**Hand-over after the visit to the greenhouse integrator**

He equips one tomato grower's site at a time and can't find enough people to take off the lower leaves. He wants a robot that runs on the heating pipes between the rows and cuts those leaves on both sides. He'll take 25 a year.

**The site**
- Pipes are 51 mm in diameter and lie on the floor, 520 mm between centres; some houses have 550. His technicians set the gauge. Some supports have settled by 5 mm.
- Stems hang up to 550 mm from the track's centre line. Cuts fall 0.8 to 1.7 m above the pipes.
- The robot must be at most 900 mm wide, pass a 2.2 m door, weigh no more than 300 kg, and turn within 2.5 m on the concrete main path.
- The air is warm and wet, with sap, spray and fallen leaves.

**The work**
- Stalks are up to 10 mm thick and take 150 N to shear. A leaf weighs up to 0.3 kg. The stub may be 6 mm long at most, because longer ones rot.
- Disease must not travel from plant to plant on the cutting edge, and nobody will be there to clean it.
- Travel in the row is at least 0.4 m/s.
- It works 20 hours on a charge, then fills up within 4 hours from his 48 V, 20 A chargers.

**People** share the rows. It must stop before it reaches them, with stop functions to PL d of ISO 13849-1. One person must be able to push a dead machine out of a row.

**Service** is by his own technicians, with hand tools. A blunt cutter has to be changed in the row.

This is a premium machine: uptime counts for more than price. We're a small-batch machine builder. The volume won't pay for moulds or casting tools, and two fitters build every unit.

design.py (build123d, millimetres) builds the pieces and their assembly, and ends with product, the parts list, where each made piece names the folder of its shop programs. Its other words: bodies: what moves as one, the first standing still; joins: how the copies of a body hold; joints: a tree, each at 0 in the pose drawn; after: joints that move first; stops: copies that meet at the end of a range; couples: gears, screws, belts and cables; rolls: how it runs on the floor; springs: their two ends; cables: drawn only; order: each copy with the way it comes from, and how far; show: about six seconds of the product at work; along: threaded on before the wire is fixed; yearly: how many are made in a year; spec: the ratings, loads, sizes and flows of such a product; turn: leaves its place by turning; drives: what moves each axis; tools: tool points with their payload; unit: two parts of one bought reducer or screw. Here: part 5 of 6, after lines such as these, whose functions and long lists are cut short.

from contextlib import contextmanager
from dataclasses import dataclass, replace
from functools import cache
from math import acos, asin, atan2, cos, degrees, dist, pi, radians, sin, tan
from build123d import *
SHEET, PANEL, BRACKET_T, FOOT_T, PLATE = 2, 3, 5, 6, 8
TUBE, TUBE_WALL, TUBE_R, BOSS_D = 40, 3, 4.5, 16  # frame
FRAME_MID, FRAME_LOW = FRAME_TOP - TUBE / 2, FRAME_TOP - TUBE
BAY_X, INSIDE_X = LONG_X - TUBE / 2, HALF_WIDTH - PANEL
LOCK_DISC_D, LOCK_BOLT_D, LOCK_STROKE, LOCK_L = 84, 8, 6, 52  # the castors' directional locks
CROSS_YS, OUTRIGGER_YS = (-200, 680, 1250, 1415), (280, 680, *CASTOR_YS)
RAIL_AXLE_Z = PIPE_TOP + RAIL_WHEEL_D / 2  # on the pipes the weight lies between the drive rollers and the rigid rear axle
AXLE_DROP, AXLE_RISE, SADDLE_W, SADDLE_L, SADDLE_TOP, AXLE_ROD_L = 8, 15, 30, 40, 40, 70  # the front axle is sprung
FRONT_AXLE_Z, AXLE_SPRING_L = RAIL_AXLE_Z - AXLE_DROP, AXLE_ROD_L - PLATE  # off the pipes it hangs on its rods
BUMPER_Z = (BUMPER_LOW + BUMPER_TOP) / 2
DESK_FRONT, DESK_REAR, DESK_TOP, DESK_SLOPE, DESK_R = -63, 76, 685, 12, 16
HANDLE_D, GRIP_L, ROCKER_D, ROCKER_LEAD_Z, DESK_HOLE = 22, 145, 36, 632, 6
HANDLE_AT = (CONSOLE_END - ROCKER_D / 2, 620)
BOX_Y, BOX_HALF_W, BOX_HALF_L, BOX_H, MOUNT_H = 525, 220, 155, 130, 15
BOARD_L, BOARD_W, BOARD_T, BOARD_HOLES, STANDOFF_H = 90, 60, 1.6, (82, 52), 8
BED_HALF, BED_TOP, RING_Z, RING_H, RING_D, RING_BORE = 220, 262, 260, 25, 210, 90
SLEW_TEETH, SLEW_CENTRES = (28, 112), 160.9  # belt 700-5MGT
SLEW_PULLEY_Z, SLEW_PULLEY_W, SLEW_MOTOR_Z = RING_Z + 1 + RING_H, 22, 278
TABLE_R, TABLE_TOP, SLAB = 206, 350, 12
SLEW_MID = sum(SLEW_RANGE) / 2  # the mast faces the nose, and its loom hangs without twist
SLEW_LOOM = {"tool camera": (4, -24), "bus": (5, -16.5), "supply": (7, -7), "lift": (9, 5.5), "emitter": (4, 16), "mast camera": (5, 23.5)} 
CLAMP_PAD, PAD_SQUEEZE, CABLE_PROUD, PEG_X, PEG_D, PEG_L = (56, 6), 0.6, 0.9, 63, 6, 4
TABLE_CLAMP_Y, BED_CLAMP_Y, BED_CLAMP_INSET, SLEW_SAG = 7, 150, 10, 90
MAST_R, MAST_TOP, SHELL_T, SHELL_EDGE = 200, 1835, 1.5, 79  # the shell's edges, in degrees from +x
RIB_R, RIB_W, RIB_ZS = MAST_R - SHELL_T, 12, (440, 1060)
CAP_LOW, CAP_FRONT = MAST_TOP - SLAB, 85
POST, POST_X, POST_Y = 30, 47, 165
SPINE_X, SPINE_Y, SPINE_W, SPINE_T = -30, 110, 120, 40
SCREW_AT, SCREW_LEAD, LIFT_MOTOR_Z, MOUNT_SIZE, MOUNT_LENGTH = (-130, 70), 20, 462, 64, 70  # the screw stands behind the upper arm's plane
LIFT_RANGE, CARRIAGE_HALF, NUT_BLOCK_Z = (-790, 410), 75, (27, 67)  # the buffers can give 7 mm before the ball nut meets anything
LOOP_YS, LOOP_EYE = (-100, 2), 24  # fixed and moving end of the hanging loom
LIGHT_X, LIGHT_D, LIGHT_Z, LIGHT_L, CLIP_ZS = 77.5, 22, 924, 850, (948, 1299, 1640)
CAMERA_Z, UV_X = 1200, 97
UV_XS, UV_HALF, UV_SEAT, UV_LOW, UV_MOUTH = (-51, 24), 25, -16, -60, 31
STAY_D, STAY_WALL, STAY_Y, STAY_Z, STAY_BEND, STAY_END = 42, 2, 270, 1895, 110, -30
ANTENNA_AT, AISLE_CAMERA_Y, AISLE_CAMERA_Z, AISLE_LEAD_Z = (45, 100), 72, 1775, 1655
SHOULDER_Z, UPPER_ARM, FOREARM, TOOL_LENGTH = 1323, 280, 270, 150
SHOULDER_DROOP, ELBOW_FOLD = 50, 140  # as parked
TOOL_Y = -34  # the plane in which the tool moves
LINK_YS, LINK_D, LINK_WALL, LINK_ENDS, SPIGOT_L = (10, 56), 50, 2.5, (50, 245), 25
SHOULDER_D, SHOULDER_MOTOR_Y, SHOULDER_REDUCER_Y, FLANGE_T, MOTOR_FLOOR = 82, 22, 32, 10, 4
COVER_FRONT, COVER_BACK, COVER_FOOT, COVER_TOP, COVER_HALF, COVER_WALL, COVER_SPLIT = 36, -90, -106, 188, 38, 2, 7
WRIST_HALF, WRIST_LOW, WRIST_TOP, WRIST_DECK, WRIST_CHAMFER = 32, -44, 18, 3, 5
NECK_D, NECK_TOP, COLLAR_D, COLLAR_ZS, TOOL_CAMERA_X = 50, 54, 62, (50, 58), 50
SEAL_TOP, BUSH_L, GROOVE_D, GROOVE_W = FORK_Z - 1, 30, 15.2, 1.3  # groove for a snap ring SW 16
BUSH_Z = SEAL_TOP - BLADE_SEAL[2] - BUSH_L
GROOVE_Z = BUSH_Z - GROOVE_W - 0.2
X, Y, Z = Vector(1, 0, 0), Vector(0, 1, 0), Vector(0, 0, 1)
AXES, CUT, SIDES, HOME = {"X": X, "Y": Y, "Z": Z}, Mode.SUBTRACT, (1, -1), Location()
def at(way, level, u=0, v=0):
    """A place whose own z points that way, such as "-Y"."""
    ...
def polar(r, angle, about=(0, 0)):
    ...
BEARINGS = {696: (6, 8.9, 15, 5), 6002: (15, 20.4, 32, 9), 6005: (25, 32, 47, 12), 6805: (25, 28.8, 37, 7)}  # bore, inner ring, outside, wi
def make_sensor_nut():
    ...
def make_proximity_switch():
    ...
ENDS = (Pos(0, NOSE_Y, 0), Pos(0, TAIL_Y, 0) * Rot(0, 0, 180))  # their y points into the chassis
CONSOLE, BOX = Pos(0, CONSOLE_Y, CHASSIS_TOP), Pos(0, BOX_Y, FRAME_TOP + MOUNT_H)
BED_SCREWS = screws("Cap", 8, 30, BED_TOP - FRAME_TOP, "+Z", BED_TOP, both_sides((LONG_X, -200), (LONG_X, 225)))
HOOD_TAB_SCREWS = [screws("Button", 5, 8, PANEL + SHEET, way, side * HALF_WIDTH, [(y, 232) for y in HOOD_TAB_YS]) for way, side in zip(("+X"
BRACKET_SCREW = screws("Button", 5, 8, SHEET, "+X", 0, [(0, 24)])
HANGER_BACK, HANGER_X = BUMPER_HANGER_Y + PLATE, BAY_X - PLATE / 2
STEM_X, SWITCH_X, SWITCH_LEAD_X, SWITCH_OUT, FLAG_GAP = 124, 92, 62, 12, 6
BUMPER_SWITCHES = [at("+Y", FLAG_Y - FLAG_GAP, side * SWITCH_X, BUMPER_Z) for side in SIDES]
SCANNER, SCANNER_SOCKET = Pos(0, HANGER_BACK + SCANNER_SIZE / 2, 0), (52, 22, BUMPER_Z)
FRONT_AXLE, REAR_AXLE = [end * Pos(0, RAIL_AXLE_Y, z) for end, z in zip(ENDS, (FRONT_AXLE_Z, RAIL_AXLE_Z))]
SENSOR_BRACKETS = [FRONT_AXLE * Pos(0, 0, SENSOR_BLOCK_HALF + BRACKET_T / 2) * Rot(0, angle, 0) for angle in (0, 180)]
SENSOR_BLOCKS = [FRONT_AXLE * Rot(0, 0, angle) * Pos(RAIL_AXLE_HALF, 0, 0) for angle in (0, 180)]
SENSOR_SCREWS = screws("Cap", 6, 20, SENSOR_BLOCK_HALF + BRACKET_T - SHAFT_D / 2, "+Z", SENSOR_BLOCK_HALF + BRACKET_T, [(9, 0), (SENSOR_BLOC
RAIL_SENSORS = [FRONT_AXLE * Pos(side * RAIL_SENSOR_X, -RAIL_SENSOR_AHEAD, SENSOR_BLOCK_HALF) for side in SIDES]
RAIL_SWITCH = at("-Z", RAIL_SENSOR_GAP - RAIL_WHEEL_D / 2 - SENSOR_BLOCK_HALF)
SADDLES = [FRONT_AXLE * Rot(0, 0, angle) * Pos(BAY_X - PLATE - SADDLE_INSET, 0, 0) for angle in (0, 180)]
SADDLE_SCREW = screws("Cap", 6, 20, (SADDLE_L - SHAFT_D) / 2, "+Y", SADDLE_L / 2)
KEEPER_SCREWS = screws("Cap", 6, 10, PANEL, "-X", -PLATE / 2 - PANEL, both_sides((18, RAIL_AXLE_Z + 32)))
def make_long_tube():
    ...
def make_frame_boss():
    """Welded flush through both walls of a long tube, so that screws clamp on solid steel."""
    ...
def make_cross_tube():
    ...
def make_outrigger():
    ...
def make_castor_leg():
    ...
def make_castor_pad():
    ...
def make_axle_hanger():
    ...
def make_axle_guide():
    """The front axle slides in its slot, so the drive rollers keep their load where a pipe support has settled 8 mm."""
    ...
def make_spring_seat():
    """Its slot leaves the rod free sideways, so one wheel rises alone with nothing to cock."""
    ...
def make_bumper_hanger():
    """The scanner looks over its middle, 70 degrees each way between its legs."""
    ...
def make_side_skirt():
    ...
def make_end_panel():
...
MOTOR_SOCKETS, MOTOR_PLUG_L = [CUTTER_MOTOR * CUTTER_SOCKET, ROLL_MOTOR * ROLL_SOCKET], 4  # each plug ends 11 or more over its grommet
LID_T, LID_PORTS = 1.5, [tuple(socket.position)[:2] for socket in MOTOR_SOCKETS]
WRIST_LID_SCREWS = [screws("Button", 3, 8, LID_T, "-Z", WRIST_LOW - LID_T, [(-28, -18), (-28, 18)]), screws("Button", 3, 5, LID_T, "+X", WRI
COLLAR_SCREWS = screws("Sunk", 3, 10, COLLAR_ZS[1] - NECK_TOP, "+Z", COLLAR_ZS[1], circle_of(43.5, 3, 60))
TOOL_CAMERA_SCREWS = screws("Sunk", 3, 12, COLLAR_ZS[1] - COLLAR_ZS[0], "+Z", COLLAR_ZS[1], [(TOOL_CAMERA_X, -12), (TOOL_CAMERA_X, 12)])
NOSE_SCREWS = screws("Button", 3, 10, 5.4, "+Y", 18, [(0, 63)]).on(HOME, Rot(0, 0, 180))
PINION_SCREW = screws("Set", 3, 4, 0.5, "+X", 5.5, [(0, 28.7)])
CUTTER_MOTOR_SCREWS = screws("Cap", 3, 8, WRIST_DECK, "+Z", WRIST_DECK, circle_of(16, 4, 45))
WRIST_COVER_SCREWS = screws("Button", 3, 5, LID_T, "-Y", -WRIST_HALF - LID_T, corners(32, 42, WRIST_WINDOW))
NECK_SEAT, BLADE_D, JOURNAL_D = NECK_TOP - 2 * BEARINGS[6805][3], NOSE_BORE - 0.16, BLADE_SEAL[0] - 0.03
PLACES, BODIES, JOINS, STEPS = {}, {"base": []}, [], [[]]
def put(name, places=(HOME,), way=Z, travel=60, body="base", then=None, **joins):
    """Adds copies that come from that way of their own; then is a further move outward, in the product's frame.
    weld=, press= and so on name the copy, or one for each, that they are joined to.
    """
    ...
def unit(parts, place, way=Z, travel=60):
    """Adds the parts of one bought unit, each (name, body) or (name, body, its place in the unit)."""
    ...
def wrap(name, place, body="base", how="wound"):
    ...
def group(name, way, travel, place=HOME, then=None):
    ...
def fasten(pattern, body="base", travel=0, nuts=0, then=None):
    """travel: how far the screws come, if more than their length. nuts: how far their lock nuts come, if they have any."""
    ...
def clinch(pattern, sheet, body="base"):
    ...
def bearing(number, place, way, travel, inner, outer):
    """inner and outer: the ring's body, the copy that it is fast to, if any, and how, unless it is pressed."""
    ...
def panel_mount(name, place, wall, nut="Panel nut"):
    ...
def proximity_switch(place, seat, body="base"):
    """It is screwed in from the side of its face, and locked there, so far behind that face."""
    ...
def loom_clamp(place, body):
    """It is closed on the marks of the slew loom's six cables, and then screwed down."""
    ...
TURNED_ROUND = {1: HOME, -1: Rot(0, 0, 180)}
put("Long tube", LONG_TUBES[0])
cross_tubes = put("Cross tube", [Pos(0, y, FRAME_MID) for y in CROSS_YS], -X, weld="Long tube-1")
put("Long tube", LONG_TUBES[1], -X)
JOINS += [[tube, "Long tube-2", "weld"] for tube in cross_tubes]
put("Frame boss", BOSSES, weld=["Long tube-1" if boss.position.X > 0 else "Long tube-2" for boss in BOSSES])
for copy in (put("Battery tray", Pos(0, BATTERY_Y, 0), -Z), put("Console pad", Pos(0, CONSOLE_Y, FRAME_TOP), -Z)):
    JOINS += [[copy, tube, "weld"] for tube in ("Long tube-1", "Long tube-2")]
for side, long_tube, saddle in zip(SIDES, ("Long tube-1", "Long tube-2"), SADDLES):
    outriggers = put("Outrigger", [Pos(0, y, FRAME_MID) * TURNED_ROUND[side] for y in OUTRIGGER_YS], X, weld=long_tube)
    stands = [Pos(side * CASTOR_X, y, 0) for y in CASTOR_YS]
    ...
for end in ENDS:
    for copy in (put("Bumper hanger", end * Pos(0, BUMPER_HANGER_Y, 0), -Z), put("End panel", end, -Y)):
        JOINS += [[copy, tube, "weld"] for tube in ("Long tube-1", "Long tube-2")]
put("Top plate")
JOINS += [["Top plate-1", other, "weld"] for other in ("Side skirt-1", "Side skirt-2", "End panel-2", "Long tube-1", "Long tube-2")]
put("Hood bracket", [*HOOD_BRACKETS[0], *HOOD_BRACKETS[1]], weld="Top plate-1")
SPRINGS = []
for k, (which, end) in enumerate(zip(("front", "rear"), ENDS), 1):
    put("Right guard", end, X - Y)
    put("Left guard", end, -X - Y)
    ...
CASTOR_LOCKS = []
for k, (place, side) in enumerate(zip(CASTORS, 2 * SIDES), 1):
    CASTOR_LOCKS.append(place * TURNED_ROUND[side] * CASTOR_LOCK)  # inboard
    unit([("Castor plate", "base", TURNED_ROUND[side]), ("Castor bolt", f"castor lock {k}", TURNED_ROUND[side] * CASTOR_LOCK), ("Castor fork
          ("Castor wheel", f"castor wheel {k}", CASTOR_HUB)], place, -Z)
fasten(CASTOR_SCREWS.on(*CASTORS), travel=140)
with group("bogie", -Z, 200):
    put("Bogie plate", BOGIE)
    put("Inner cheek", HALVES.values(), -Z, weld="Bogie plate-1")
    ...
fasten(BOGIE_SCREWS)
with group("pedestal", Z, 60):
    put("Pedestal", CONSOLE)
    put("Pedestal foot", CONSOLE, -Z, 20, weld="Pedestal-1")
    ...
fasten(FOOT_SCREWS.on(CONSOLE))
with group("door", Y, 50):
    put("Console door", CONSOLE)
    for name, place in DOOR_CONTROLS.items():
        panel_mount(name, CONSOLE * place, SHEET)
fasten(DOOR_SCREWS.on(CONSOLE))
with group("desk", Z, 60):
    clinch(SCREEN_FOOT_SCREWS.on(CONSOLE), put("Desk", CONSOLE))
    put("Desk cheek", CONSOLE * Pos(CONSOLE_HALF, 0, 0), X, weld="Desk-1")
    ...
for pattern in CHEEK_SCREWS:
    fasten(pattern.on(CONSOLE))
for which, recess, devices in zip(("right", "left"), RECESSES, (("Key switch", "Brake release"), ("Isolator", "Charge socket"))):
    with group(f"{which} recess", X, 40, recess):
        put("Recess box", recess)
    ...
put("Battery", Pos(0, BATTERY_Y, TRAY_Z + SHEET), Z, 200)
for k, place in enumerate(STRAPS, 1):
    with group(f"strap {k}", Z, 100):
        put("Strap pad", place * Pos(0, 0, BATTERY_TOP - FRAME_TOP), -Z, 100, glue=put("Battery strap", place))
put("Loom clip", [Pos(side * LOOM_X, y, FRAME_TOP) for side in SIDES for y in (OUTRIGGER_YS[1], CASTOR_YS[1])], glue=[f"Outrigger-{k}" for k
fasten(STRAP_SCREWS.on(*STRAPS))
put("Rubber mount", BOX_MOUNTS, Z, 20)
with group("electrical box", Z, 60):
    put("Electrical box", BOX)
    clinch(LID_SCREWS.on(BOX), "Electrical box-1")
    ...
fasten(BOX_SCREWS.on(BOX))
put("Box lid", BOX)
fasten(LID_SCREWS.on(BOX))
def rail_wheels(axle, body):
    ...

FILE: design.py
AXLE_RODS = [saddle * Pos(0, 0, SADDLE_TOP) for saddle in SADDLES]
with group("front axle", -Z, 200):
    put("Front rail axle", FRONT_AXLE, body="front axle")
    put("Axle saddle", SADDLES, X, 280, "front axle")
    fasten(SADDLE_SCREW.on(*SADDLES), "front axle")
    put("Thrust washer", [saddle * at("+X", SADDLE_W / 2) for saddle in SADDLES], Z, 260, "front axle")
    rail_wheels(FRONT_AXLE, "front axle")
    put("Sensor block", SENSOR_BLOCKS, X, 45, "front axle")
    for place, way in zip(SENSOR_BRACKETS, (Z, -Z)):
        put("Sensor bracket", place, way, 20, "front axle")
    fasten(SENSOR_SCREWS.on(*SENSOR_BLOCKS), "front axle")
    put("Rail switch", [place * RAIL_SWITCH for place in RAIL_SENSORS], Z, 70, "front axle")
    put("Rail switch nut", [place * Rot(180, 0, 0) for place in RAIL_SENSORS], Z, 45, "front axle")
    put("Rail switch nut", [place * Pos(0, 0, BRACKET_T) for place in RAIL_SENSORS], Z, 30, "front axle")
    put("Spring sleeve", AXLE_RODS, Z, 20, "front axle")
    springs = put("Axle spring", AXLE_RODS, Z, 20)
SPRINGS += [{"copy": copy, "from": ["base", (place * Pos(0, 0, AXLE_SPRING_L)).position], "to": ["front axle", place.position]} for copy, place in zip(springs, AXLE_RODS)]
put("Axle rod", AXLE_RODS, Z, AXLE_ROD_L + 20, "front axle")
KEEPERS = [REAR_AXLE * turn * Pos(HANGER_X, 0, -RAIL_AXLE_Z) for turn in TURNED_ROUND.values()]
with group("rear axle", -Z, 200):
    put("Rail axle", REAR_AXLE)
    put("Axle keeper", KEEPERS, X, 260)
    collars = [REAR_AXLE * turn * on_axle(BAY_X) for turn in TURNED_ROUND.values()]
    put("Shaft collar", collars, Z, 260)
    fasten(COLLAR_SCREW.on(*collars))
    rail_wheels(REAR_AXLE, "base")
fasten(KEEPER_SCREWS.on(*KEEPERS), then=-150 * Z)
SLEW_PINION = SLEW_MOTOR * Pos(0, 0, 38) * Rot(180, 0, 0)
with group("slew bed", Z, 200):
    put("Slew bed")
    unit([("Slewing outer ring", "base"), ("Slewing inner ring", "mast")], Pos(0, 0, RING_Z))
    fasten(RING_SCREWS)
    put("Slew motor cup", SLEW_CUP)
    put("Wide washer", CUP_SCREWS.on(SLEW_CUP).seats, Z, 10)
    fasten(CUP_SCREWS.on(SLEW_CUP))
    unit([("Slew motor", "base"), ("Slew motor shaft", "slew motor shaft")], SLEW_MOTOR, -Z, 80)
    fasten(SLEW_MOTOR_SCREWS.on(SLEW_MOTOR))
    put("Slew motor pulley", SLEW_PINION, -Z, 40, "slew motor shaft")
    fasten(SLEW_PULLEY_SCREW.on(SLEW_PINION), "slew motor shaft")
    put("Slew pulley", Pos(0, 0, SLEW_PULLEY_Z), body="mast")
    put("Slew hub", body="mast")
    wrap("Slew belt", Pos(0, 0, SLEW_PULLEY_Z + 10.5) * Rot(0, 0, 90))
    posts = put("Slew stop post", SLEW_STOPS)
    fasten(POST_SCREW.on(*SLEW_STOPS))
    put("Stop sleeve", SLEW_STOPS, Z, 80, press=posts)
    with group("well", Z, 100):
        put("Well")
        put("Well clip", WELL_CLIPS, X, 20, weld="Well-1")
    fasten(CLIP_SCREW.on(*WELL_CLIPS))
fasten(BED_SCREWS)

# ---- 6. The mast, built on its turntable
with group("mast", Z, 120):
    put("Turntable", body="mast")
    put("Slew stop peg", SLEW_PEG, Z, 20, "mast")
    fasten(TABLE_POST_SCREW.on(SLEW_PEG), "mast")
    put("Spine", SPINE, body="mast")
    put("Guide rail", GUIDES, -Y, 20, "mast")
    fasten(GUIDE_SCREWS.on(*GUIDES), "mast")
    with group("lift drive", Z, 20, then=-60 * X):
        put("Lift motor mount", LIFT_MOTOR, body="mast")
        unit([("Lift motor", "mast"), ("Lift rotor", "lift screw")], LIFT_MOTOR, -Z, 40)
        fasten(LIFT_MOTOR_SCREWS.on(LIFT_MOTOR), "mast")
        put("Lift coupling", LIFT_MOTOR, Z, 60, "lift screw")
        fasten(COUPLING_SCREWS[0].on(LIFT_MOTOR), "lift screw")
        put("Spine gusset", way=X, body="mast")
        fasten(MOUNT_SCREWS, "mast")
    fasten(GUSSET_SCREWS, "mast")
    fasten(GUSSET_FOOT_SCREWS, "mast")
    put("Lift stop post", Pos(*LIFT_STOP, TABLE_TOP), body="mast")
    fasten(TABLE_POST_SCREW.on(Pos(*LIFT_STOP, TABLE_TOP)), "mast")
    LOWER_BUFFER = put("Buffer", Pos(*LIFT_STOP, TABLE_TOP + LIFT_POST_H), Z, 20, "mast")
    for place in LIMIT_SWITCHES:
        proximity_switch(place, SPINE_Y - place.position.Y, "mast")
    put("Guide block", BLOCKS[:2], Z, 600, "carriage")
    put("Guide block", BLOCKS[2:], Z, 600, "carriage")
    put("Carriage", CARRIAGE, -Y, body="carriage")
    fasten(BLOCK_SCREWS.on(*BLOCKS), "carriage")
    with group("ball screw", Z, 80):
        unit([("Ball screw", "lift screw"), ("Ball nut", "carriage", Pos(0, 0, SHOULDER_Z))], Pos(*SCREW_AT))
        bearing(6002, Pos(*SCREW_AT, TOP_BEARING_Z), Z, 15, ["lift screw", "Ball screw-1"], ["mast"])  # pressed by its inner ring, with the screw's bare foot on the anvil
        put("Nut block", NUT, -Z, 900, "carriage")
        fasten(NUT_SCREWS.on(NUT), "carriage")
        put("Loom grommet", Pos(SCREW_AT[0], LOOP_YS[1], SHOULDER_Z + NUT_BLOCK_Z[0]), -Z, 30, "carriage", snap="Nut block-1")
        unit([("Screw support", "mast"), ("Screw support ring", "lift screw")], LIFT_MOTOR, -Z, 70)
        put("Screw lock nut", LIFT_MOTOR, -Z, 30, "lift screw")
        put("Screw key", LIFT_MOTOR, X, 10, "lift screw")
    fasten(SUPPORT_SCREWS.on(LIFT_MOTOR), "mast", 80)
    fasten(COUPLING_SCREWS[1].on(LIFT_MOTOR), "lift screw")
    fasten(NUT_BLOCK_SCREWS.on(NUT), "carriage")
    put("Board spacer", BOARD_SCREWS.on(MAST_BOARD).below(BOARD_T + STANDOFF_H), Z, 10, "mast")
    put("Switching board", MAST_BOARD, body="mast")
    fasten(BOARD_SCREWS.on(MAST_BOARD), "mast")
    put("Arm drive", SHOULDER_DRIVE, body="mast")
    fasten(MODULE_SCREWS.on(SHOULDER_DRIVE), "mast")
    loom_clamp(TABLE_CLAMP, "mast")  # the loom's tails go down through the hub as the mast is lowered
    with group("junction cover", Z, 60):
        put("Junction gasket", JUNCTION, -Z, 20, "mast", glue=put("Junction cover", JUNCTION, body="mast"))
        put("Straight plug", [JUNCTION * port for port in SIGNAL_PORTS.values()], Z, 15, "mast")
        for name, port in zip(("Supply plug", "Angled plug", "Forearm plug"), POWER_PORTS.values()):
            put(name, JUNCTION * port, Z, 15, "mast")
        for name, ports in (("Sensor nut", SIGNAL_PORTS), ("Socket nut", POWER_PORTS)):
            put(name, [JUNCTION * port * Pos(0, 0, -PANEL) * Rot(180, 0, 0) for port in ports.values()], Z, 9, "mast")
    fasten(JUNCTION_SCREWS.on(JUNCTION), "mast")
    put("Post", [Pos(*p) for p in POSTS], body="mast")
    fasten(COLUMN_FOOT_SCREWS, "mast")
    slotted = (RIB_SCREWS.on(*RIBS), LIGHT_SCREW.on(*LIGHT_CLIPS), HOUSING_SCREWS.on(CAMERA))
    for seat in sorted([seat for pattern in slotted for seat in pattern.below(pattern.grip)], key=lambda seat: seat.position.Z):
        put("Slot nut", Location(Plane(seat.position, x_dir=Plane(seat).z_dir.cross(Z), z_dir=-Plane(seat).z_dir)), Y, MAST_TOP - round(seat.position.Z), "mast")
    ribs = put("Mast rib", RIBS, -X, 30, "mast")
    fasten(RIB_SCREWS.on(*RIBS), "mast")
    put("Loom grommet", [rib * Pos(SCREW_AT[0], LOOP_YS[0], -SLAB / 2) for rib in RIBS], -Z, 30, "mast", snap=ribs)
    wrap("Loom tie", RIBS[1] * Pos(SCREW_AT[0], LOOP_YS[0], SLAB / 2 + 4), "mast", "tied")
    wrap("Loom tie", Pos(SCREW_AT[0], LOOP_YS[1], SHOULDER_Z + NUT_BLOCK_Z[0] + SLAB + 4), "carriage", "tied")
    JOINS += [["Loom tie-1", "Loom grommet-3", "tie"], ["Loom tie-2", "Loom grommet-1", "tie"]]
    clips = put("Light clip", LIGHT_CLIPS, X, 20, "mast")
    fasten(LIGHT_SCREW.on(*LIGHT_CLIPS), "mast")
    bars = put("Light bar", [Pos(LIGHT_X, y, LIGHT_Z) for _, y in POSTS], Z, 750, "mast")
    JOINS += [[clip, bars[k // len(CLIP_ZS)], "clamp"] for k, clip in enumerate(clips)]
    with group("mast camera", -Y, 30):
        put("Camera housing", CAMERA, body="mast")
        put("Mast camera", CAMERA * CAMERA_SEAT, Z, 40, "mast")
        fasten(CAMERA_SCREWS.on(CAMERA * CAMERA_SEAT), "mast")
    fasten(HOUSING_SCREWS.on(CAMERA), "mast")
    with group("mast cap", Z, 60):
        put("Mast cap", body="mast")
        UPPER_BUFFER = put("Buffer", at("-Z", CAP_LOW, *LIFT_STOP), Z, 20, "mast")
        with group("ultraviolet chamber", -Z, 60):
            put("Ultraviolet shield", UV, body="mast")
            put("Ultraviolet emitter", UV, body="mast")
            fasten(EMITTER_SCREWS.on(UV), "mast")
            put("Proximity switch", UV * DOCK_SWITCH, -Z, 45, "mast")
            put("Sensor nut", UV * at("-X", UV_XS[0], 0, DOCK_SWITCH.position.Z), Z, 15, "mast")
        fasten(SHIELD_SCREWS.on(UV), "mast", 74)
        put("Ultraviolet mouth", UV, -Z, 20, "mast")
        fasten(MOUTH_SCREWS.on(UV), "mast")
    fasten(COLUMN_HEAD_SCREWS, "mast")
    put("Bearing cap", SCREW_TOP, Z, 10, "mast")
    fasten(BEARING_CAP_SCREWS.on(SCREW_TOP), "mast")
    unit([("Flange bearing", "mast"), ("Flange bearing ring", "base")], PIVOT)
    fasten(UNIT_SCREWS.on(PIVOT), "mast")
fasten(TABLE_SCREWS, "mast", 180)
loom_clamp(BED_CLAMP, "base")  # with the mast at SLEW_MID, and the six cables hanging side by side, their print lines straight


# ---- 7. The arm, built on the bench
ROTOR_CLOCK = Rot(0, 0, 45)  # a pulley's set screw lies between two of the motor's screws


def belt_stage(joint, frame, motor, shaft, lean):
    """Input shaft, bearings, pulleys and belt between a motor and its reducer."""
    spindle = put(f"{joint.capitalize()} input shaft", shaft, Z, 60, f"{joint} input")
    for depth in (2, 1):
        bearing(696, shaft * Pos(0, 0, -depth * BEARINGS[696][3]), Z, 30, [f"{joint} input", spindle], ["forearm", frame, "glue"])
    pulleys = ((motor * ROTOR_CLOCK * Pos(0, 0, MOTOR_FLOOR), f"{joint} rotor"), (shaft, f"{joint} input"))
    with group(f"{joint} belt", Z, 20, shaft):
        for place, body in pulleys:
            put("Arm pulley", place, body=body)
        wrap(f"{joint.capitalize()} belt", shaft * Pos(0, 0, 11) * Rot(0, 0, lean), "forearm")
    for place, body in pulleys:
        fasten(ARM_PULLEY_SCREW.on(place), body)


def reducer(joint, place, case, output, wave, angle=0):
    """The wave generator is screwed to its shaft, and the rest of the unit goes over it."""
    put(f"{joint} wave generator", place, Z, 40, wave)
    put("Generator washer", place, Z, 10, wave)
    fasten(WAVE_SCREW.on(place), wave)
    unit([(f"{joint} reducer", case), (f"{joint} flexspline", output, Rot(0, 0, angle))], place, Z, 40)


with group("arm", -Y, 40):
    put("Forearm frame", FORE, body="forearm")
    unit([("Arm stator", "forearm"), ("Arm brake", "forearm"), ("Arm encoder", "forearm"), ("Arm rotor", "elbow rotor", ROTOR_CLOCK)], FORE * ELBOW_MOTOR, -Z)
    fasten(ARM_MOTOR_SCREWS.on(FORE * ELBOW_MOTOR), "forearm")
    belt_stage("elbow", "Forearm frame-1", FORE * ELBOW_MOTOR, FORE * ELBOW_INPUT, 90)
    reducer("Elbow", FORE * ELBOW_REDUCER, "forearm", "upper arm", "elbow input", ELBOW_FOLD - 90)
    fasten(CASE_BOLTS[17].on(FORE * ELBOW_REDUCER), "forearm")
    with group("wrist plate", -X, 30, FORE):
        put("Wrist plate", FORE, body="forearm")
        unit([("Wrist stator", "forearm"), ("Wrist encoder", "forearm"), ("Wrist rotor", "wrist rotor", ROTOR_CLOCK)], FORE * WRIST_MOTOR, -Z)
        fasten(ARM_MOTOR_SCREWS.on(FORE * WRIST_MOTOR), "forearm")
        belt_stage("wrist", "Wrist plate-1", FORE * WRIST_MOTOR, FORE * WRIST_INPUT, 90)
        reducer("Wrist", FORE * WRIST_REDUCER, "forearm", "wrist", "wrist input")
        fasten(CASE_BOLTS[14].on(FORE * WRIST_REDUCER), "forearm")
    fasten(PLATE_SCREWS.on(FORE), "forearm")
    put("Arm drive", [FORE * place for place in FOREARM_DRIVES], Z, 20, "forearm")
    fasten(MODULE_SCREWS.on(*FOREARM_DRIVES).on(FORE), "forearm")
    put("Wrist housing", WRIST, X, 20, "wrist")
    fasten(OUTPUT_BOLTS[14].on(WRIST * WRIST_OUTPUT), "wrist")
    unit([("Roll motor", "wrist"), ("Roll motor shaft", "roll pinion")], WRIST * ROLL_MOTOR, -Z, 95)
    fasten(GEARMOTOR_SCREWS.on(WRIST * ROLL_MOTOR), "wrist")
    unit([("Cutter motor", "wrist"), ("Cutter motor shaft", "blade")], WRIST * CUTTER_MOTOR, -Z, 95)
    fasten(CUTTER_MOTOR_SCREWS.on(WRIST * CUTTER_MOTOR), "wrist")
    put("Roll pinion", WRIST * Pos(*PINION_AT), Z, 15, "roll pinion")
    fasten(PINION_SCREW.on(WRIST * Pos(*PINION_AT)), "roll pinion")
    with group("cutter head", Z, 60, WRIST):
        put("Wrist neck", WRIST, body="wrist")
        put("Neck dowel", [WRIST * Pos(*p, WRIST_TOP - WRIST_DECK) for p in NECK_DOWELS], -Z, 10, "wrist", press="Wrist neck-1")
        rings = [bearing(6805, WRIST * Pos(0, 0, NECK_SEAT + k * BEARINGS[6805][3]), Z, 20, ["tool"], ["wrist"])[0] for k in range(2)]
        put("Camera collar", WRIST, Z, 20, "wrist")
        fasten(COLLAR_SCREWS.on(WRIST), "wrist")
        put("Tool camera", WRIST, -Z, 15, "wrist")
        fasten(TOOL_CAMERA_SCREWS.on(WRIST), "wrist")
        put("Roll spindle", WRIST, -Z, 60, "tool")
        JOINS += [[ring_copy, "Roll spindle-1", "press"] for ring_copy in rings]
        put("Roll seal", WRIST * Pos(0, 0, NECK_TOP), Z, 20, "wrist", press="Camera collar-1")
    fasten(NECK_SCREWS.on(WRIST), "wrist", 70)
    with group("cartridge", Z, 45, WRIST):
        put("Cutter nose", WRIST, body="tool")
        put("Blade seal", WRIST * Pos(0, 0, BUSH_Z + BUSH_L), -Z, 65, "tool", press="Cutter nose-1")
        put("Blade bush", WRIST * Pos(0, 0, BUSH_Z), -Z, 65, "tool", press="Cutter nose-1")
        put("Cutter blade", WRIST, Z, 120, "blade")
        put("Blade clip", WRIST * Pos(0, 0, GROOVE_Z), -Z, 50, "blade", snap="Cutter blade-1")
    fasten(NOSE_SCREWS.on(WRIST), "tool")
    put("Wrist cover", WRIST, -Y, 15, "wrist")
    fasten(WRIST_COVER_SCREWS.on(WRIST), "wrist")
    put("Wrist lid", WRIST, X - Z, 15, "wrist")
    for pattern in WRIST_LID_SCREWS:
        fasten(pattern.on(WRIST), "wrist")
    put("Wrist grommet", [WRIST * Pos(*p, WRIST_LOW - LID_T) for p in LID_PORTS], -Z, 8, "wrist", snap="Wrist lid-1")
    put("Belt cover gasket", FORE, -X, 30, "forearm", glue="Wrist plate-1")
    put("Wrist belt cover", FORE, -X, 60, "forearm")
    fasten(BELT_COVER_SCREWS.on(FORE), "forearm")
    wrap("Throat gasket", FORE, "forearm")
    JOINS.append(["Throat gasket-1", "Wrist plate-1", "glue"])
    with group("back cover", Y, 60, FORE):
        shell = put("Forearm back cover", FORE, body="forearm")
        put("Forearm gasket", FORE, -Y, 10, "forearm", glue=shell)
        put("Elbow seal", FORE * at("+Y", COVER_HALF), Z, 10, "forearm", press=shell)
    fasten(BACK_COVER_SCREWS.on(FORE), "forearm")
    with group("front cover", -Y, 60, FORE):
        shell, port = put("Forearm front cover", FORE, body="forearm"), FORE * at("-Y", -COVER_HALF, *LOOM_PORT)
        put("Loom gland", port, Z, 12, "forearm")
        put("Gland nut", port * Pos(0, 0, -COVER_WALL) * Rot(180, 0, 0), Z, 10, "forearm")
        put("Forearm grommet", [FORE * at("-Z", COVER_TOP, *p) for p in WRIST_PORTS], -Z, 8, "forearm", snap=shell)
    fasten(FRONT_COVER_SCREWS.on(FORE), "forearm")
    with group("upper arm", Y, 60):
        put("Shoulder housing", UPPER, body="upper arm")
        unit([("Arm stator", "upper arm"), ("Arm brake", "upper arm"), ("Arm encoder", "upper arm"), ("Arm rotor", "shoulder rotor")], UPPER * SHOULDER_MOTOR, -Z, 40)
        fasten(ARM_MOTOR_SCREWS.on(UPPER * SHOULDER_MOTOR), "upper arm")
        put("Generator spacer", UPPER * SHOULDER_MOTOR, Z, 40, "shoulder rotor")
        reducer("Shoulder", UPPER * SHOULDER_REDUCER, "upper arm", "carriage", "shoulder rotor", -SHOULDER_DROOP)
        fasten(CASE_BOLTS[20].on(UPPER * SHOULDER_REDUCER), "upper arm")
        put("Upper arm tube", UPPER, X, 30, "upper arm", glue="Shoulder housing-1")
        put("Elbow knuckle", UPPER * Pos(UPPER_ARM, 0, 0), X, 30, "upper arm", glue="Upper arm tube-1")
        for pattern in LINK_SCREWS:
            fasten(pattern.on(UPPER), "upper arm")
        put("Shoulder flange", CARRIAGE * SHOULDER_REDUCER, Z, 20, "carriage")
        fasten(OUTPUT_BOLTS[20].on(CARRIAGE * SHOULDER_REDUCER), "carriage")
    fasten(OUTPUT_BOLTS[17].on(UPPER * Pos(UPPER_ARM, 0, 0) * KNUCKLE_OUTPUT), "upper arm")
    put("Knuckle cap", UPPER * at("+Y", LINK_YS[1], UPPER_ARM), Z, 12, "upper arm", press="Elbow knuckle-1")
fasten(FLANGE_SCREWS.on(CARRIAGE), "carriage")
put("Shoulder cover", UPPER, -Y, 55, "upper arm")
fasten(SHOULDER_COVER_SCREWS.on(UPPER), "upper arm")
put("Shoulder grommet", UPPER * at("+X", -SHOULDER_D / 2, *SHOULDER_PORT), -Z, 8, "upper arm", snap="Shoulder cover-1")

# ---- 8. Shell, stay and hood
put("Mast shell", travel=1550, body="mast")
fasten(SHELL_SCREWS.on(*SHELL_ROWS), "mast")
with group("stay", Z, 50):
    put("Stay")
    put("Stay foot", way=-Z, weld="Stay-1")
    put("Stay pin", way=-Z, weld="Stay-1")
    put("Antenna tab", Pos(0, 0, STAY_Z), X, weld="Stay-1")
    put("Stay grommet", Pos(0, STAY_Y, BED_TOP), -Z, 15, snap="Stay foot-1")
    put("Lead grommet", at("-Y", STAY_Y + STAY_D / 2, 0, AISLE_LEAD_Z), -Z, 10, snap="Stay-1")
    put("Stay plug", at("-Y", STAY_END, 0, STAY_Z), Z, 20, press="Stay-1")
    panel_mount("Antenna", Pos(*ANTENNA_AT, STAY_Z + PANEL / 2), PANEL, "Sensor nut")
    put("Aisle camera bracket", AISLE_MOUNT, Y, 20)
    fasten(AISLE_BRACKET_SCREWS.on(AISLE_MOUNT), travel=50)
    put("Aisle camera", AISLE_MOUNT, Y, 100)
    fasten(AISLE_CAMERA_SCREWS.on(AISLE_MOUNT))
    for k, place in enumerate(STAY_TIES, 1):
        wrap("Stay tie", place, how="tied")
        JOINS.append([f"Stay tie-{k}", "Stay-1", "tie"])
fasten(STAY_SCREWS)
fasten(UNIT_SET_SCREW.on(PIVOT))
for k, (name, vent) in enumerate((("Right hood side", "Outlet filter"), ("Left hood side", "Filter fan"))):
    with group(name.lower(), Z, 40, then=300 * SIDES[k] * X):
        side_panel = put(name)
        put("Hood cap", DECK * Pos(0, 0, SHEET / 2) * Rot(0, 180 * k, 0), SIDES[k] * Z, 20, weld=side_panel)
        clinch(DECK_SCREWS[k].on(DECK), side_panel)
        clinch(HOOD_TAB_SCREWS[k], side_panel)
        put(vent, VENTS[k], Z, 50)
        fasten(VENT_SCREWS.on(VENTS[k]), nuts=8)
    fasten(HOOD_TAB_SCREWS[k])
    fasten(BRACKET_SCREW.on(*HOOD_BRACKETS[k]))
put("Nose panel", DECK, Z - Y, 60)
with group("deck", Z + Y, 45, DECK, 170 * Y + 1000 * Z):
    put("Deck panel", DECK)
    panel_mount("Panel handle", DECK * DECK_HANDLE, SHEET)
put("Tail panel", DECK, Z, 20, then=300 * (Z - Y))
for pattern in DECK_SCREWS:
    fasten(pattern.on(DECK))


CABLES, BEND_RATIO, UNDER_FRAME = [], 3.2, 198

def cable(d, *route, finish="black rubber"):
    """A cable through corners (x, y, z), or (x, y, z, radius), which are rounded. A name among them is the body that carries those after it.

    An Axis among them is a point that the cable passes in that direction.
    """
    body, stations, through = "base", [], []
    for item in route:
        if isinstance(item, str):
            body = item
        elif isinstance(item, Axis):
            stations.append((body, item.position, 0, item.direction))
        else:
            stations.append((body, Vector(item[:3]), item[3] if len(item) > 3 else BEND_RATIO * d, None))
    ways = [(b[1] - a[1]).normalized() for a, b in zip(stations, stations[1:])]
    for (body, corner, radius, direction), coming, going in zip(stations, ways[:1] + ways, ways + ways[-1:]):
        back = radius * tan(radians(coming.get_angle(going) / 2))
        for point, way in ((corner - coming * back, coming), (corner + going * back, going)):
            if not through or (point - through[-1][1]).length > 1:
                through.append([body, point, way if direction is None else direction])
    CABLES.append({"d": d, "finish": finish, "through": through})


def inside(place, *points):
    return [tuple((place * Pos(point)).position) for point in points]


def jumper(d, a, b, y):
    """A short link between two sockets that face along y."""
    cable(d, a, (a[0], y, a[2]), (b[0], y, b[2]), b)


def plug(board, name, lead):
    """The last corner before one of a board's sockets, and the socket."""
    x, y, angle = BOARD_PLUGS[name]
    return inside(board * Pos(x, y, BOARD_T + 3) * Rot(0, 0, angle), (lead, 0, 0), (-3, 0, 0))


def tail(place, length, lead=20, aside=0):
    """Where a lead leaves the back of a switch or panel device of that length, and its first corner."""
    return inside(place, (aside, 0, -length), (aside, 0, -length - lead))


def up_hub(name, start, end):
    """From one level down through the bed's clamp, round a free half circle, and up through the slew hub and the turntable's clamp to another.

    The bight is laid without twist at SLEW_MID, and takes 100 degrees each way between the clamps.
    """
    d, x = SLEW_LOOM[name]
    fixed, laid, turning = [inside(place, (x, CABLE_PROUD - d / 2, 0))[0][:2] for place in (BED_CLAMP, Rot(0, 0, SLEW_MID) * TABLE_CLAMP, TABLE_CLAMP)]
    radius = dist(fixed, laid) / 2
    bight = (*fixed, BED_TOP), (*fixed, SLEW_SAG, radius), (*laid, SLEW_SAG, radius), Axis((*laid, SLEW_SAG + radius), Z), "mast", Axis((*turning, TABLE_TOP), Z)
    return (*fixed, start), *bight, (*turning, end)


def down_front(x, z, low, y=330):
    return (x, y, z), (x, y, low)


def to_console(lane, low, x, high):
    """From the loom clips round the battery's end to the pedestal's window."""
    return (lane, 1140, low), (lane, BEHIND_BATTERY, high), (x, BEHIND_BATTERY, high)


def side_port(k, lane, low):
    """Out of the electrical box's side, and down to the loom clips."""
    return (lane, SIDE_YS[k], SIDE_RUN), (lane, SIDE_YS[k], low)


def from_computer(x, lane, high):
    """From the pedestal past the battery and the electrical box, and over the outrigger in front of it."""
    return (x, 1300, 440), (x, 1300, high), *to_console(lane, 254, x, high)[::-1], (lane, OUTRIGGER_YS[0] - TUBE / 2, 254)


def beside(lane, *points):
    """The same run for a cable that lies next to another."""
    return [(x + 3 * lane, y - 3 * lane, z + 3 * lane) for x, y, z in points]


def guard_leads(end, *run):
    """One end's scanner and two bumper switches, whose leads come back through the hanger."""
    u, v, w = SCANNER_SOCKET
    cable(4, *inside(end * SCANNER, (u, v, w), (u + 16, v, w), (u + 16, v, UNDER_FRAME)), *run)
    for side, switch in zip(SIDES, BUMPER_SWITCHES):
        lane, x = (1 if (end * switch).position.X > 0 else -1), side * SWITCH_LEAD_X
        turns = inside(end, (x, switch.position.Y - 54, BUMPER_Z), (x, 88, BUMPER_Z), (x, 88, UNDER_FRAME + 4 * lane))
        cable(3, *tail(end * switch, 42, 12), *turns, *beside(lane, *run[:-1]), (run[-1][0] + 3 * lane, run[-1][1], run[-1][2] + 3 * lane))


def sealed_plug(name, aside=0):
    """Where a cable enters one of the junction cover's plugs."""
    return inside(JUNCTION * PORTS[name] * Pos(aside, 0, 0), PLUG_ENDS[name])[0]


def pigtail(name, lead, aside=0):
    """Where a socket's leads start inside the junction cover, and their first corner."""
    return tail(JUNCTION * PORTS[name], PLUG_NECK, lead, aside)


def hanging_loop(lane):
    """Up through the ribs' eyes, down in a loop that follows the lift, and up through the nut block's eye."""
    x, (fixed, moving), shift = SCREW_AT[0], LOOP_YS, polar(6.3 * lane, 60)
    path = [(x, fixed, RIB_ZS[0] - 16), (x, fixed, 1110, 28), (x + 60, fixed, 1110, 28), (x + 60, fixed, 820, 55), (x, moving, 820, 55), (x, moving, 1354)]
    *loop, eye = [(u + shift[0], v + shift[1], *rest) for u, v, *rest in path]
    return *loop, "carriage", eye, (*eye[:2], SHOULDER_Z + CARRIAGE_HALF)  # level with the carriage's top, so clear of the cap


def wrist_loop(k, out, back):
    """Up through a grommet of the forearm, round a flat loop that takes the wrist's swing, and up through one of the lid's to a motor's plug."""
    (x, y), (u, v) = WRIST_PORTS[k], LID_PORTS[k]
    return *inside(FORE, (x, y, 166), (x, y, 201), (x, out, 202), (back, out, 206), (back, v, 210)), "wrist", *inside(FORE, (u, v, 212)), tail(WRIST * MOTOR_SOCKETS[k], MOTOR_PLUG_L)[0]


LOW_RUN, HIGH_RUN = [BOX.position.Z + z for z in PORT_ZS]
FRONT, REAR, BASE_BOARD, DECK_RUN = BOX_Y - 115, BOX_Y - 5, BOX * BOX_BOARD, TABLE_TOP + 13  # the sockets of the units' row; just over the turntable
SIDE_YS, SIDE_RUN, BEHIND_BATTERY = [BOX_Y + y for y, _ in SIDE_PORTS], BOX.position.Z + SIDE_PORTS[0][1], 1245
ROW_FRONT, ROW_REAR, PLUG_RUN = BOX_Y + 45, BOX_Y + 115, TABLE_TOP + PORT_H  # the sockets of the contactors' row; the junction cover's plugs
ISOLATOR, CHARGE_SOCKET, KEY_SWITCH, BRAKE_RELEASE = [recess * seat for recess in reversed(RECESSES) for seat in RECESS_SEATS]

# ---- W1 to W12: 48 V; flat twin cables, drawn round at their thickness
cable(9, *tail(ISOLATOR, 36, 70, 5), (-194, 1140, 360), (-95, 1060, 360), (-95, 985, 360), finish="orange rubber")
cable(9, *tail(ISOLATOR, 36, 35, -5), (-251, 1190, 420), (-251, 1170, 259), *side_port(2, -251, 259)[::-1], (-13, SIDE_YS[2], SIDE_RUN), (-13, 670, SIDE_RUN), (-13, 670, 293), (-13, ROW_REAR, 293),
      finish="orange rubber")
cable(7, *tail(CHARGE_SOCKET, 36, 110), (-241, 1130, 259), *side_port(1, -241, 259)[::-1], (29, SIDE_YS[1], SIDE_RUN), (29, 668, SIDE_RUN), (29, 668, 298), (29, ROW_REAR, 298), finish="orange rubber")
jumper(7, (-19, ROW_FRONT, 308), (-66, ROW_FRONT, 308), 545)
jumper(4, (-112, ROW_REAR - 3, 276), (-142, ROW_REAR, 283), 656)
jumper(4, (-114, ROW_FRONT + 3, 276), (-141, ROW_FRONT, 282), 555)
jumper(7, (-142, ROW_FRONT, 308), (-93, REAR, 308), 545)
cable(7, (-152, ROW_FRONT, 296), (-152, 558, 296), (-138, 532, 296), (-138, REAR, 296))
jumper(7, (-77, FRONT, 320), (77, FRONT, 320), 385)
jumper(7, (83, REAR, 300), (132, REAR, 300), 544)
jumper(4, (14, ROW_FRONT, 294), (-21, REAR, 294), 545)
jumper(4, (-15, FRONT, 290), (15, FRONT, 290), 395)

# ---- W13 to W17: motors and the arm's supply
RIGHT_SOCKET, LEFT_SOCKET = [inside(half * TRAVEL_MOTOR, TRAVEL_SOCKET)[0] for half in HALVES.values()]
cable(9, (-85, FRONT, LOW_RUN), *down_front(-85, LOW_RUN, 236), (*LEFT_SOCKET[:2], 236), LEFT_SOCKET, finish="orange rubber")
cable(9, (85, FRONT, LOW_RUN), *down_front(85, LOW_RUN, 236), (85, 450, 236), (*RIGHT_SOCKET[:2], 236), RIGHT_SOCKET, finish="orange rubber")
cable(9, (-130, FRONT, LOW_RUN), *down_front(-130, LOW_RUN, 227), (-130, 240, 227), (-120, SLEW_CENTRES, 203), *inside(SLEW_MOTOR, SLEW_SOCKET), finish="orange rubber")
cable(9, (130, FRONT, LOW_RUN), (130, 225, LOW_RUN), *up_hub("lift", LOW_RUN, 396), (-85, -53, 396), (SCREW_AT[0], -53, 385), *inside(LIFT_MOTOR, LIFT_SOCKET), finish="orange rubber")
cable(7, (-202, ROW_REAR, 286), (-202, 665, 286), (-202, 665, HIGH_RUN), (-202, 528, HIGH_RUN), (-109, 480, HIGH_RUN), *down_front(-109, HIGH_RUN, 320, 310),
      (50, 310, 320), *up_hub("supply", 320, PLUG_RUN), (sealed_plug("supply")[0], -20, PLUG_RUN), sealed_plug("supply"))

# ---- W18 to W28: 24 V, 12 V and the CAN bus
cable(4, (-13, REAR, 277), (-13, 535, 277), *plug(BASE_BOARD, "bus in", 35))
jumper(4, (-35, FRONT, 278), (185, FRONT, 289), 392)
cable(5, *plug(BASE_BOARD, "bus out", 18)[::-1], (173, 600, HIGH_RUN), (109, 480, HIGH_RUN), *down_front(109, HIGH_RUN, 332, 310), *up_hub("bus", 310, PLUG_RUN),
      (sealed_plug("bus")[0], -26, PLUG_RUN), sealed_plug("bus"))
cable(6, (30, REAR, 288), (30, 545, 288), (30, 545, SIDE_RUN), *side_port(0, 252, 259), *to_console(252, 259, 30, 353), (30, 1300, 353), (30, 1300, 440))
cable(4, (-185, 497, 278), (-185, 512, 278), (-185, 512, 344), (74, 512, 344), (74, SIDE_YS[1], 344), (110, SIDE_YS[1], SIDE_RUN), *side_port(1, 244, 254), *to_console(244, 254, 70, 373),
      (70, 1300, 373), (70, 1300, 440))
jumper(4, (175, FRONT, 324), (140, FRONT, 324), 394)
jumper(4, (122, FRONT, 324), (94, FRONT, 324), 394)
jumper(4, (74, FRONT, 298), (-74, FRONT, 298), 394)
jumper(4, (-94, FRONT, 324), (-122, FRONT, 324), 394)
jumper(3, (-140, FRONT, 288), (-185, 433, 278), 396)
cable(3, *plug(BASE_BOARD, "output 2", 15)[::-1], (50, 600, HIGH_RUN), (-150, 620, HIGH_RUN), (-150, 720, HIGH_RUN), (-275, 900, 340), *inside(VENTS[1], (0, -100, -20), (0, -45.5, -20)))

# ---- W29 to W40: the stop circuit, the controls and the base's switches; W30 and W31 are three leads each
cable(3, (173, REAR, 323), (173, 558, 323), (-55, 558, 323), (-80, 558, 312), (-80, ROW_FRONT, 312))
guard_leads(ENDS[0], (0, -250, UNDER_FRAME), (0, -165, UNDER_FRAME), (142, -110, 238), (142, 275, 238), (142, 275, LOW_RUN), (185, 335, LOW_RUN), (185, FRONT, LOW_RUN))
guard_leads(ENDS[1], (0, 1320, UNDER_FRAME), (0, 1250, UNDER_FRAME), (199, 1250, UNDER_FRAME), (199, 745, UNDER_FRAME), (199, 745, LOW_RUN), (185, 715, LOW_RUN), (185, REAR, LOW_RUN))
cable(3, *tail(KEY_SWITCH, 36, aside=-4), (191, 1232, HIGH_RUN), (191, 532, HIGH_RUN), (191, 532, 316), (191, REAR, 316))
DOOR_BUTTONS, DESK_BUTTONS = [{name: CONSOLE * place for name, place in panel.items()} for panel in (DOOR_CONTROLS, DESK_CONTROLS)]
cable(5, *tail(DOOR_BUTTONS["Stop button"], 36, 25, 5), (112, 1323, 630), (112, 1323, 381), *to_console(244, 264, 112, 381)[::-1], *side_port(2, 244, 264)[::-1],
      (198, SIDE_YS[2], SIDE_RUN), (198, 542, 325), (198, REAR, 325))
cable(4, *tail(DOOR_BUTTONS["Stop button"], 36, aside=-5), *tail(DESK_BUTTONS["Stop button"], 36, aside=-5)[::-1])
cable(4, *tail(DESK_BUTTONS["Stop button"], 36, 35, 5), *tail(DESK_BUTTONS["Reset button"], 36, 35, -5)[::-1])
cable(3, *tail(DOOR_BUTTONS["Power buttons"], 36, 12, -5), *tail(DOOR_BUTTONS["Start button"], 36, 12, 5)[::-1])
cable(4, *tail(DOOR_BUTTONS["Start button"], 36, 60, -2), (50, 1288, 590))
cable(3, *tail(DESK_BUTTONS["Mode selector"], 36, 12), (16, 1290, 840), (16, 1290, 590))
for side, sensor, name in zip(SIDES, RAIL_SENSORS, ("input 2", "input 3")):
    (corner, socket), (x, y, _) = plug(BASE_BOARD, name, 16), sensor.position
    cable(3, "front axle", tail(sensor * RAIL_SWITCH, 65)[0], (x, y, UNDER_FRAME - 20, 30), "base", (x, -100, UNDER_FRAME), (x, 232, UNDER_FRAME), (x, 232, 287),
          (side * 103, 285, HIGH_RUN), (side * 103, 490, HIGH_RUN), (side * 100, 520, 380), (*corner[:2], 380), corner, socket)

# ---- W41 to W45: the computer's links
cable(5, (0, 1282, 440), (0, 1282, 337), finish="blue rubber")
cable(4, *inside(AISLE_MOUNT, (26, 60, 0)), (26, STAY_Y + 60, AISLE_LEAD_Z), (2, STAY_Y + 42, AISLE_LEAD_Z), (2, STAY_Y, AISLE_LEAD_Z), (2, STAY_Y, 219), (2, 465, 219), (-114, 550, 236),
      (-126, 603, 254), (-233, 603, 254), *to_console(-233, 254, -40, 367), (-40, 1300, 367), (-40, 1300, 440))
cable(5, (37, 1300, 590), (37, 1300, 886), (37, 1222, 886), *inside(CONSOLE * SCREEN, (72, -30, -25), (72, -30, 0)))
aside, out = polar(*ANTENNA_LEAD)
cable(3, (*ANTENNA_AT, STAY_Z - 10.5), (*ANTENNA_AT, STAY_Z - 26), (36, 124, STAY_Z - 26), (28, 124, STAY_Z + out), (aside, 145, STAY_Z + out), (aside, STAY_Y + out, STAY_Z + out, STAY_BEND + out),
      (aside, STAY_Y + out, AISLE_LEAD_Z + 20), (-2, STAY_Y + 38, AISLE_LEAD_Z + 20), (-2, STAY_Y + 38, AISLE_LEAD_Z), (-2, STAY_Y, AISLE_LEAD_Z), (-2, STAY_Y, 213),
      (-2, 480, 213), (-110, 560, 230), (-120, 610, 254), (-228, 610, 254), *to_console(-228, 254, -18, 360), (-18, 1278, 360), (-18, 1278, 337))
cable(5, *from_computer(54, 236, 367), (250, 205, 298), (264, 142, 298), *up_hub("mast camera", 298, 398), (66, -60, 398), (66, -175, 398), (66, -175, 860), (66, -184, 910), (66, -184, 1040),
      *inside(CAMERA, (24, -17, -110), (24, -17, -62)), finish="blue rubber")

# ---- W46 to W50: lamps and limit switches on the mast
for (_, y), lane in zip(POSTS, (2.2, -2.2)):
    end = sealed_plug("lamps", lane)
    cable(4, "mast", (LIGHT_X, y, LIGHT_Z), (LIGHT_X, y, PLUG_RUN), (LIGHT_X, *end[1:]), end, finish="#d5d9de rubber")
EMITTER_RUN = CAP_LOW + UV_SEAT + 7
cable(4, (197, FRONT, 324), (197, 392, 324), (197, 392, HIGH_RUN), (197, 350, HIGH_RUN), (197, 350, 335), *up_hub("emitter", 335, 408),
      (POST_X, -146, 408), (POST_X, -146, EMITTER_RUN), (UV_X + 8, -100, EMITTER_RUN), (UV_X + 8, TOOL_Y - 22, EMITTER_RUN))
for switch, lane in zip(LIMIT_SWITCHES, (-2, 2)):
    x, y, end = SPINE_X + SPINE_PORT[0] + lane, SPINE_Y + 30 + lane, sealed_plug("limits", lane)
    cable(3, "mast", *tail(switch, 42, 13 + lane), (x, y, switch.position.Z - 60), (x, y, DECK_RUN), (x, 96 + lane, DECK_RUN), (46 + lane, 50 + lane, DECK_RUN),
          (46 + lane, -5 - lane / 2, PLUG_RUN), (end[0], -30 - lane / 2, PLUG_RUN), end)

# ---- W51 to W53: the three looms of the hanging loop
EYE_Y, SHOULDER_PLUG, FOREARM_PLUG = SHOULDER_EYE[0], sealed_plug("shoulder"), sealed_plug("forearm")
CLIP_ENTRY = inside(CABLE_CLIPS[0], (0, 0, -90))[0]
CAMERA_LOOP = [((-170, -38, -40), 24), ((*CLIP_ENTRY[:2], -40), 24), (CLIP_ENTRY, 16)]  # corners and radii of the tool camera's service loop for the elbow
SHOULDER_LOOP = [(-56, 18, CARRIAGE_HALF), (-56, 18, -22), (-74, -20, -22)]  # corners of the shoulder motor's service loop, which also sheds drips
cable(6, "mast", SHOULDER_PLUG, (*SHOULDER_PLUG[:2], 406), *hanging_loop(1), *inside(CARRIAGE, *SHOULDER_LOOP),
      "upper arm", *inside(UPPER, (-108, *SHOULDER_PORT), (-25, *SHOULDER_PORT)), finish="blue rubber")
cable(6, "mast", FOREARM_PLUG, (*FOREARM_PLUG[:2], 406), *hanging_loop(-1), "upper arm", *inside(UPPER, (-70, EYE_Y - 2.5, 0), (35, EYE_Y - 2.5, 0)),
      "forearm", *inside(FORE, (-145, -82, -72), (-90, -82, -72), *[(LOOM_PORT[0], y, LOOM_PORT[1]) for y in (-82, -20)], (-86, -12, 48)))
cable(4, *from_computer(44, 228, 360), (234, 205, 295), *up_hub("tool camera", 295, 408), (-75, -48, 408), (-100, -100, 408), (SCREW_AT[0], LOOP_YS[0], 408), *hanging_loop(0)[1:],
      "upper arm", *inside(UPPER, (-70, EYE_Y + 3, 0), (45, EYE_Y + 3, 0)), "forearm", *[(*inside(FORE, corner)[0], radius) for corner, radius in CAMERA_LOOP],
      *inside(FORE * CABLE_CLIPS[0], (0, 0, 72)), *inside(FORE, (*CAMERA_RUN, -54), (*CAMERA_RUN, 190)),
      "wrist", *inside(WRIST, (72, 0, -25), (TOOL_CAMERA_X, 0, 10), (TOOL_CAMERA_X, 0, 24)))

# ---- W54 to W60: in the forearm; W54 to W58 are flat cables, drawn round at their thickness
for a, b in (((-8, 43), (10, 43)), ((14, 42), (14, -2)), ((10, -7), (-10, -7))):
    cable(2.5, "forearm", *inside(FORE, (-86, *a), (-97, *a), (-97, *b), (-86, *b)))
cable(3, "forearm", *inside(FORE, (-85, 23, 45), (-85, 33, 45), (-62, 33, 55), (-40, 29, 91), (-21, 29, 93)))
cable(3, "forearm", *inside(FORE, (-85, -23, 45), (-85, -33, 45), (-52, -33, 45), (-52, -33, 140), (-34, -33, 156), (-34, -21, 156)))
cable(3, "forearm", *inside(FORE, (-85, -23, -5), (-85, -33, -5), (-24, -33, -5), (-24, -33, 132), (20, -31, 146)), *wrist_loop(0, 38, -43))
cable(3, "forearm", *inside(FORE, (-85, 23, -5), (-85, 33, -5), (-49, 33, -5), (-49, 20, 30), (-49, 20, 122), (-20, 24, 134), (2, 0, 140)), *wrist_loop(1, 33, -38))

# ---- W61 and W62: the arm's bus link, and the feed to its fuse
cable(3, "mast", *plug(MAST_BOARD, "bus out", 7))
jumper(6, (-165, ROW_FRONT, 284), (-204, ROW_FRONT, 284), 549)

# ---- W63 to W68: in the electrical box
jumper(7, (-62, ROW_REAR, 305), (-165, ROW_REAR, 305), 665)
jumper(7, (26, ROW_REAR, 282), (-20, ROW_REAR, 282), 665)
jumper(4, (-5, ROW_FRONT, 283), (21, ROW_FRONT, 283), 555)
cable(3, (171, REAR, 287), (171, 552, 287), *plug(Pos(4, 0, 0) * BASE_BOARD, "bus in", 18))
cable(3, (185, REAR, 331), (185, 558, 331), (-140, 558, 331), (-174, 558, 311), (-174, ROW_FRONT, 311))
cable(3, (179, REAR, 327), (179, 558, 327), (-102, 558, 327), (-102, 558, 276), (-102, ROW_FRONT + 3, 276))

# ---- W69 to W72: on and off, rocker, brake release contact and dock switch
cable(3, *tail(DOOR_BUTTONS["Power buttons"], 36, 38, 5), (-112, 1310, 610), (-112, 1310, 377), *to_console(-231, 264, -112, 377)[::-1], *side_port(0, -231, 264)[::-1],
      (20, SIDE_YS[0], SIDE_RUN), (20, SIDE_YS[0], 303), (20, ROW_FRONT, 303))
cable(3, *inside(CONSOLE, (0, HANDLE_AT[0] - 13.4, ROCKER_LEAD_Z), (0, DESK_REAR - 20, ROCKER_LEAD_Z), (77, 48, 616)), *tail(DESK_BUTTONS["Reset button"], 36, 16, 5)[::-1])
cable(3, *tail(KEY_SWITCH, 36, 12, 5), *tail(BRAKE_RELEASE, 36, 12, -7)[::-1])
DOCK_LEAD = tail(UV * DOCK_SWITCH, 42, 12)
cable(3, "mast", *DOCK_LEAD, (DOCK_LEAD[1][0], TOOL_Y - 38, DOCK_LEAD[1][2]), (UV_X - 8, TOOL_Y - 38, EMITTER_RUN), (UV_X - 8, TOOL_Y - 22, EMITTER_RUN))

# ---- W73 to W76: on each side, from the base's board to the front castor's lock, and along the long tube to the rear one's
for side, front, rear, name in zip(SIDES, CASTOR_LOCKS[:2], CASTOR_LOCKS[2:], ("output 1", "output 3")):
    (corner, socket), feed, onward, end = plug(BASE_BOARD, name, 15), tail(front, LOCK_L, 12, -4 * side), tail(front, LOCK_L, 47.5, 4 * side), tail(rear, LOCK_L, 47.5)
    cable(3, *feed, (*feed[1][:2], UNDER_FRAME), (side * 260, 226, UNDER_FRAME), (side * 260, 226, 287), (side * 105, 279, HIGH_RUN + 4), (side * 105, 488, HIGH_RUN + 4),
          (side * 102, 518, 384), (*corner[:2], 384), corner, socket)
    cable(3, *onward, (*onward[1][:2], FRAME_LOW - 2), (*end[1][:2], FRAME_LOW - 2), *end[::-1])

# ---- The sockets' own leads under the junction cover
DRIVE_PINS = inside(SHOULDER_DRIVE, (4, -2, 17), (0, 4, 17), (-6, -4, 17))
for name, lead, pin in zip(POWER_PORTS, (31, 16, 2), DRIVE_PINS):
    cable(2, "mast", *pigtail(name, lead), (*pin[:2], PLUG_RUN), pin)
feed, onward = pigtail("supply", 0, 4)[0], pigtail("forearm", 0, -4)[0]
cable(4, "mast", feed, (feed[0], *onward[1:]), onward)  # the forearm's current doesn't pass through the shoulder's drive
corner, socket = plug(MAST_BOARD, "bus in", 7)
cable(2, "mast", *pigtail("bus", 14), (corner[0], -90, PLUG_RUN), (*corner[:2], PLUG_RUN), corner, socket)
for lane, switch, lamp in ((1, "input 2", "output 2"), (-1, "input 3", "output 3")):
    corner, socket = plug(MAST_BOARD, switch, 6 + lane)
    cable(1.5, "mast", *pigtail("limits", 13 + lane, lane), (32 + lane, -89 - lane, corner[2]), (32 + lane, *corner[1:]), corner, socket)
    (corner, socket), (start, turn) = plug(MAST_BOARD, lamp, 7), pigtail("lamps", 14 - lane, lane)
    cable(1.5, "mast", start, turn, (turn[0], corner[1], PLUG_RUN), (*corner[:2], PLUG_RUN), corner, socket)

# ---- Bowden cables from the brake release to the travel brakes
RIGHT_LUG, LEFT_LUG = [tail(half * TRAVEL_MOTOR * Pos(RELEASE_LUG), 0, 37)[::-1] for half in HALVES.values()]
cable(5, *tail(BRAKE_RELEASE, 36, 45), (209, 1190, 330), (209, 1190, 125), (209, 685, 125), (RIGHT_LUG[0][0], 685, 125), *RIGHT_LUG, finish="grey rubber")
cable(5, *tail(BRAKE_RELEASE, 36, 45, 6), (215, 1190, 330), (215, 1190, 180), (215, 720, 180), (185, 660, 180), (*LEFT_LUG[0][:2], 180), *LEFT_LUG, finish="grey rubber")


def placed(name, piece):
    return [place * piece for place in PLACES[name]]


if __name__ == "__main__":
    assembly = Compound(children=[
        *placed("Long tube", make_long_tube()),  # Long tube
        *placed("Cross tube", make_cross_tube()),  # Cross tube
        *placed("Frame boss", make_frame_boss()),  # Frame boss
        *placed("Battery tray", make_battery_tray()),  # Battery tray
        *placed("Console pad", make_console_pad()),  # Console pad
        *placed("Outrigger", make_outrigger()),  # Outrigger

        *placed("Castor leg", make_castor_leg()),  # Castor leg
        *placed("Castor pad", make_castor_pad()),  # Castor pad
        *placed("Axle hanger", make_axle_hanger()),  # Axle hanger
        *placed("Axle guide", make_axle_guide()),  # Axle guide
        *placed("Spring seat", make_spring_seat()),  # Spring seat
        *placed("Side skirt", make_side_skirt()),  # Side skirt
        *placed("Bumper hanger", make_bumper_hanger()),  # Bumper hanger
        *placed("End panel", make_end_panel()),  # End panel
        *placed("Sensor bracket", make_sensor_bracket()),  # Sensor bracket
        *placed("Top plate", make_top_plate()),  # Top plate
        *placed("Hood bracket", make_hood_bracket()),  # Hood bracket
        *placed("Right guard", make_right_guard()),  # Right guard
        *placed("Left guard", make_left_guard()),  # Left guard
        *placed("Bumper bush", make_bumper_bush()),  # Bumper bush
        *placed("Hanger grommet", make_hanger_grommet()),  # Hanger grommet
        *placed("Proximity switch", make_proximity_switch()),  # Proximity switch
        *placed("Sensor nut", make_sensor_nut()),  # Sensor nut
        *placed("Safety scanner", make_safety_scanner()),  # Safety scanner
        *placed("Bumper spring", make_bumper_spring()),  # Bumper spring
        *placed("Front bumper", make_front_bumper()),  # Front bumper
        *placed("Bumper lug", make_bumper_lug()),  # Bumper lug
        *placed("Bumper stem", make_bumper_stem()),  # Bumper stem
        *placed("Bumper plate", make_bumper_plate()),  # Bumper plate
        *placed("Right rail block", make_right_rail_block()),  # Right rail block
        *placed("Left rail block", make_left_rail_block()),  # Left rail block
        *placed("Bumper rod", make_bumper_rod()),  # Bumper rod
        *placed("Bumper flag", make_bumper_flag()),  # Bumper flag
        *placed("Rear bumper", make_rear_bumper()),  # Rear bumper
        *placed("Castor plate", make_castor_plate()),  # Castor plate
        *placed("Castor bolt", make_castor_bolt()),  # Castor bolt
        *placed("Castor fork", make_castor_fork()),  # Castor fork
        *placed("Castor wheel", make_castor_wheel()),  # Castor wheel
        *placed("Rail switch", make_rail_switch()),  # Rail switch
        *placed("Rail switch nut", make_rail_switch_nut()),  # Rail switch nut
        *placed("Bogie plate", make_bogie_plate()),  # Bogie plate
        *placed("Inner cheek", make_inner_cheek()),  # Inner cheek
        *placed("Outer cheek", make_outer_cheek()),  # Outer cheek
        *placed("Flange bearing", make_flange_bearing()),  # Flange bearing
        *placed("Flange bearing ring", make_flange_bearing_ring()),  # Flange bearing ring
        *placed("Travel motor", make_travel_motor()),  # Travel motor
        *placed("Travel motor shaft", make_travel_motor_shaft()),  # Travel motor shaft
        *placed("Gearbox clamp plate", make_gearbox_clamp_plate()),  # Gearbox clamp plate
        *placed("Travel motor pulley", make_travel_motor_pulley()),  # Travel motor pulley
        *placed("Axle pulley", make_axle_pulley()),  # Axle pulley
        *placed("Travel belt", make_travel_belt()),  # Travel belt
        *placed("Drive axle", make_drive_axle()),  # Drive axle
        *placed("Pulley key", make_pulley_key()),  # Pulley key
        *placed("Belt guard", make_belt_guard()),  # Belt guard
        *placed("Axle spacer", make_axle_spacer()),  # Axle spacer
        *placed("Roller key", make_roller_key()),  # Roller key
        *placed("Wheel key", make_wheel_key()),  # Wheel key
        *placed("Drive roller", make_drive_roller()),  # Drive roller
        *placed("Floor wheel", make_floor_wheel()),  # Floor wheel
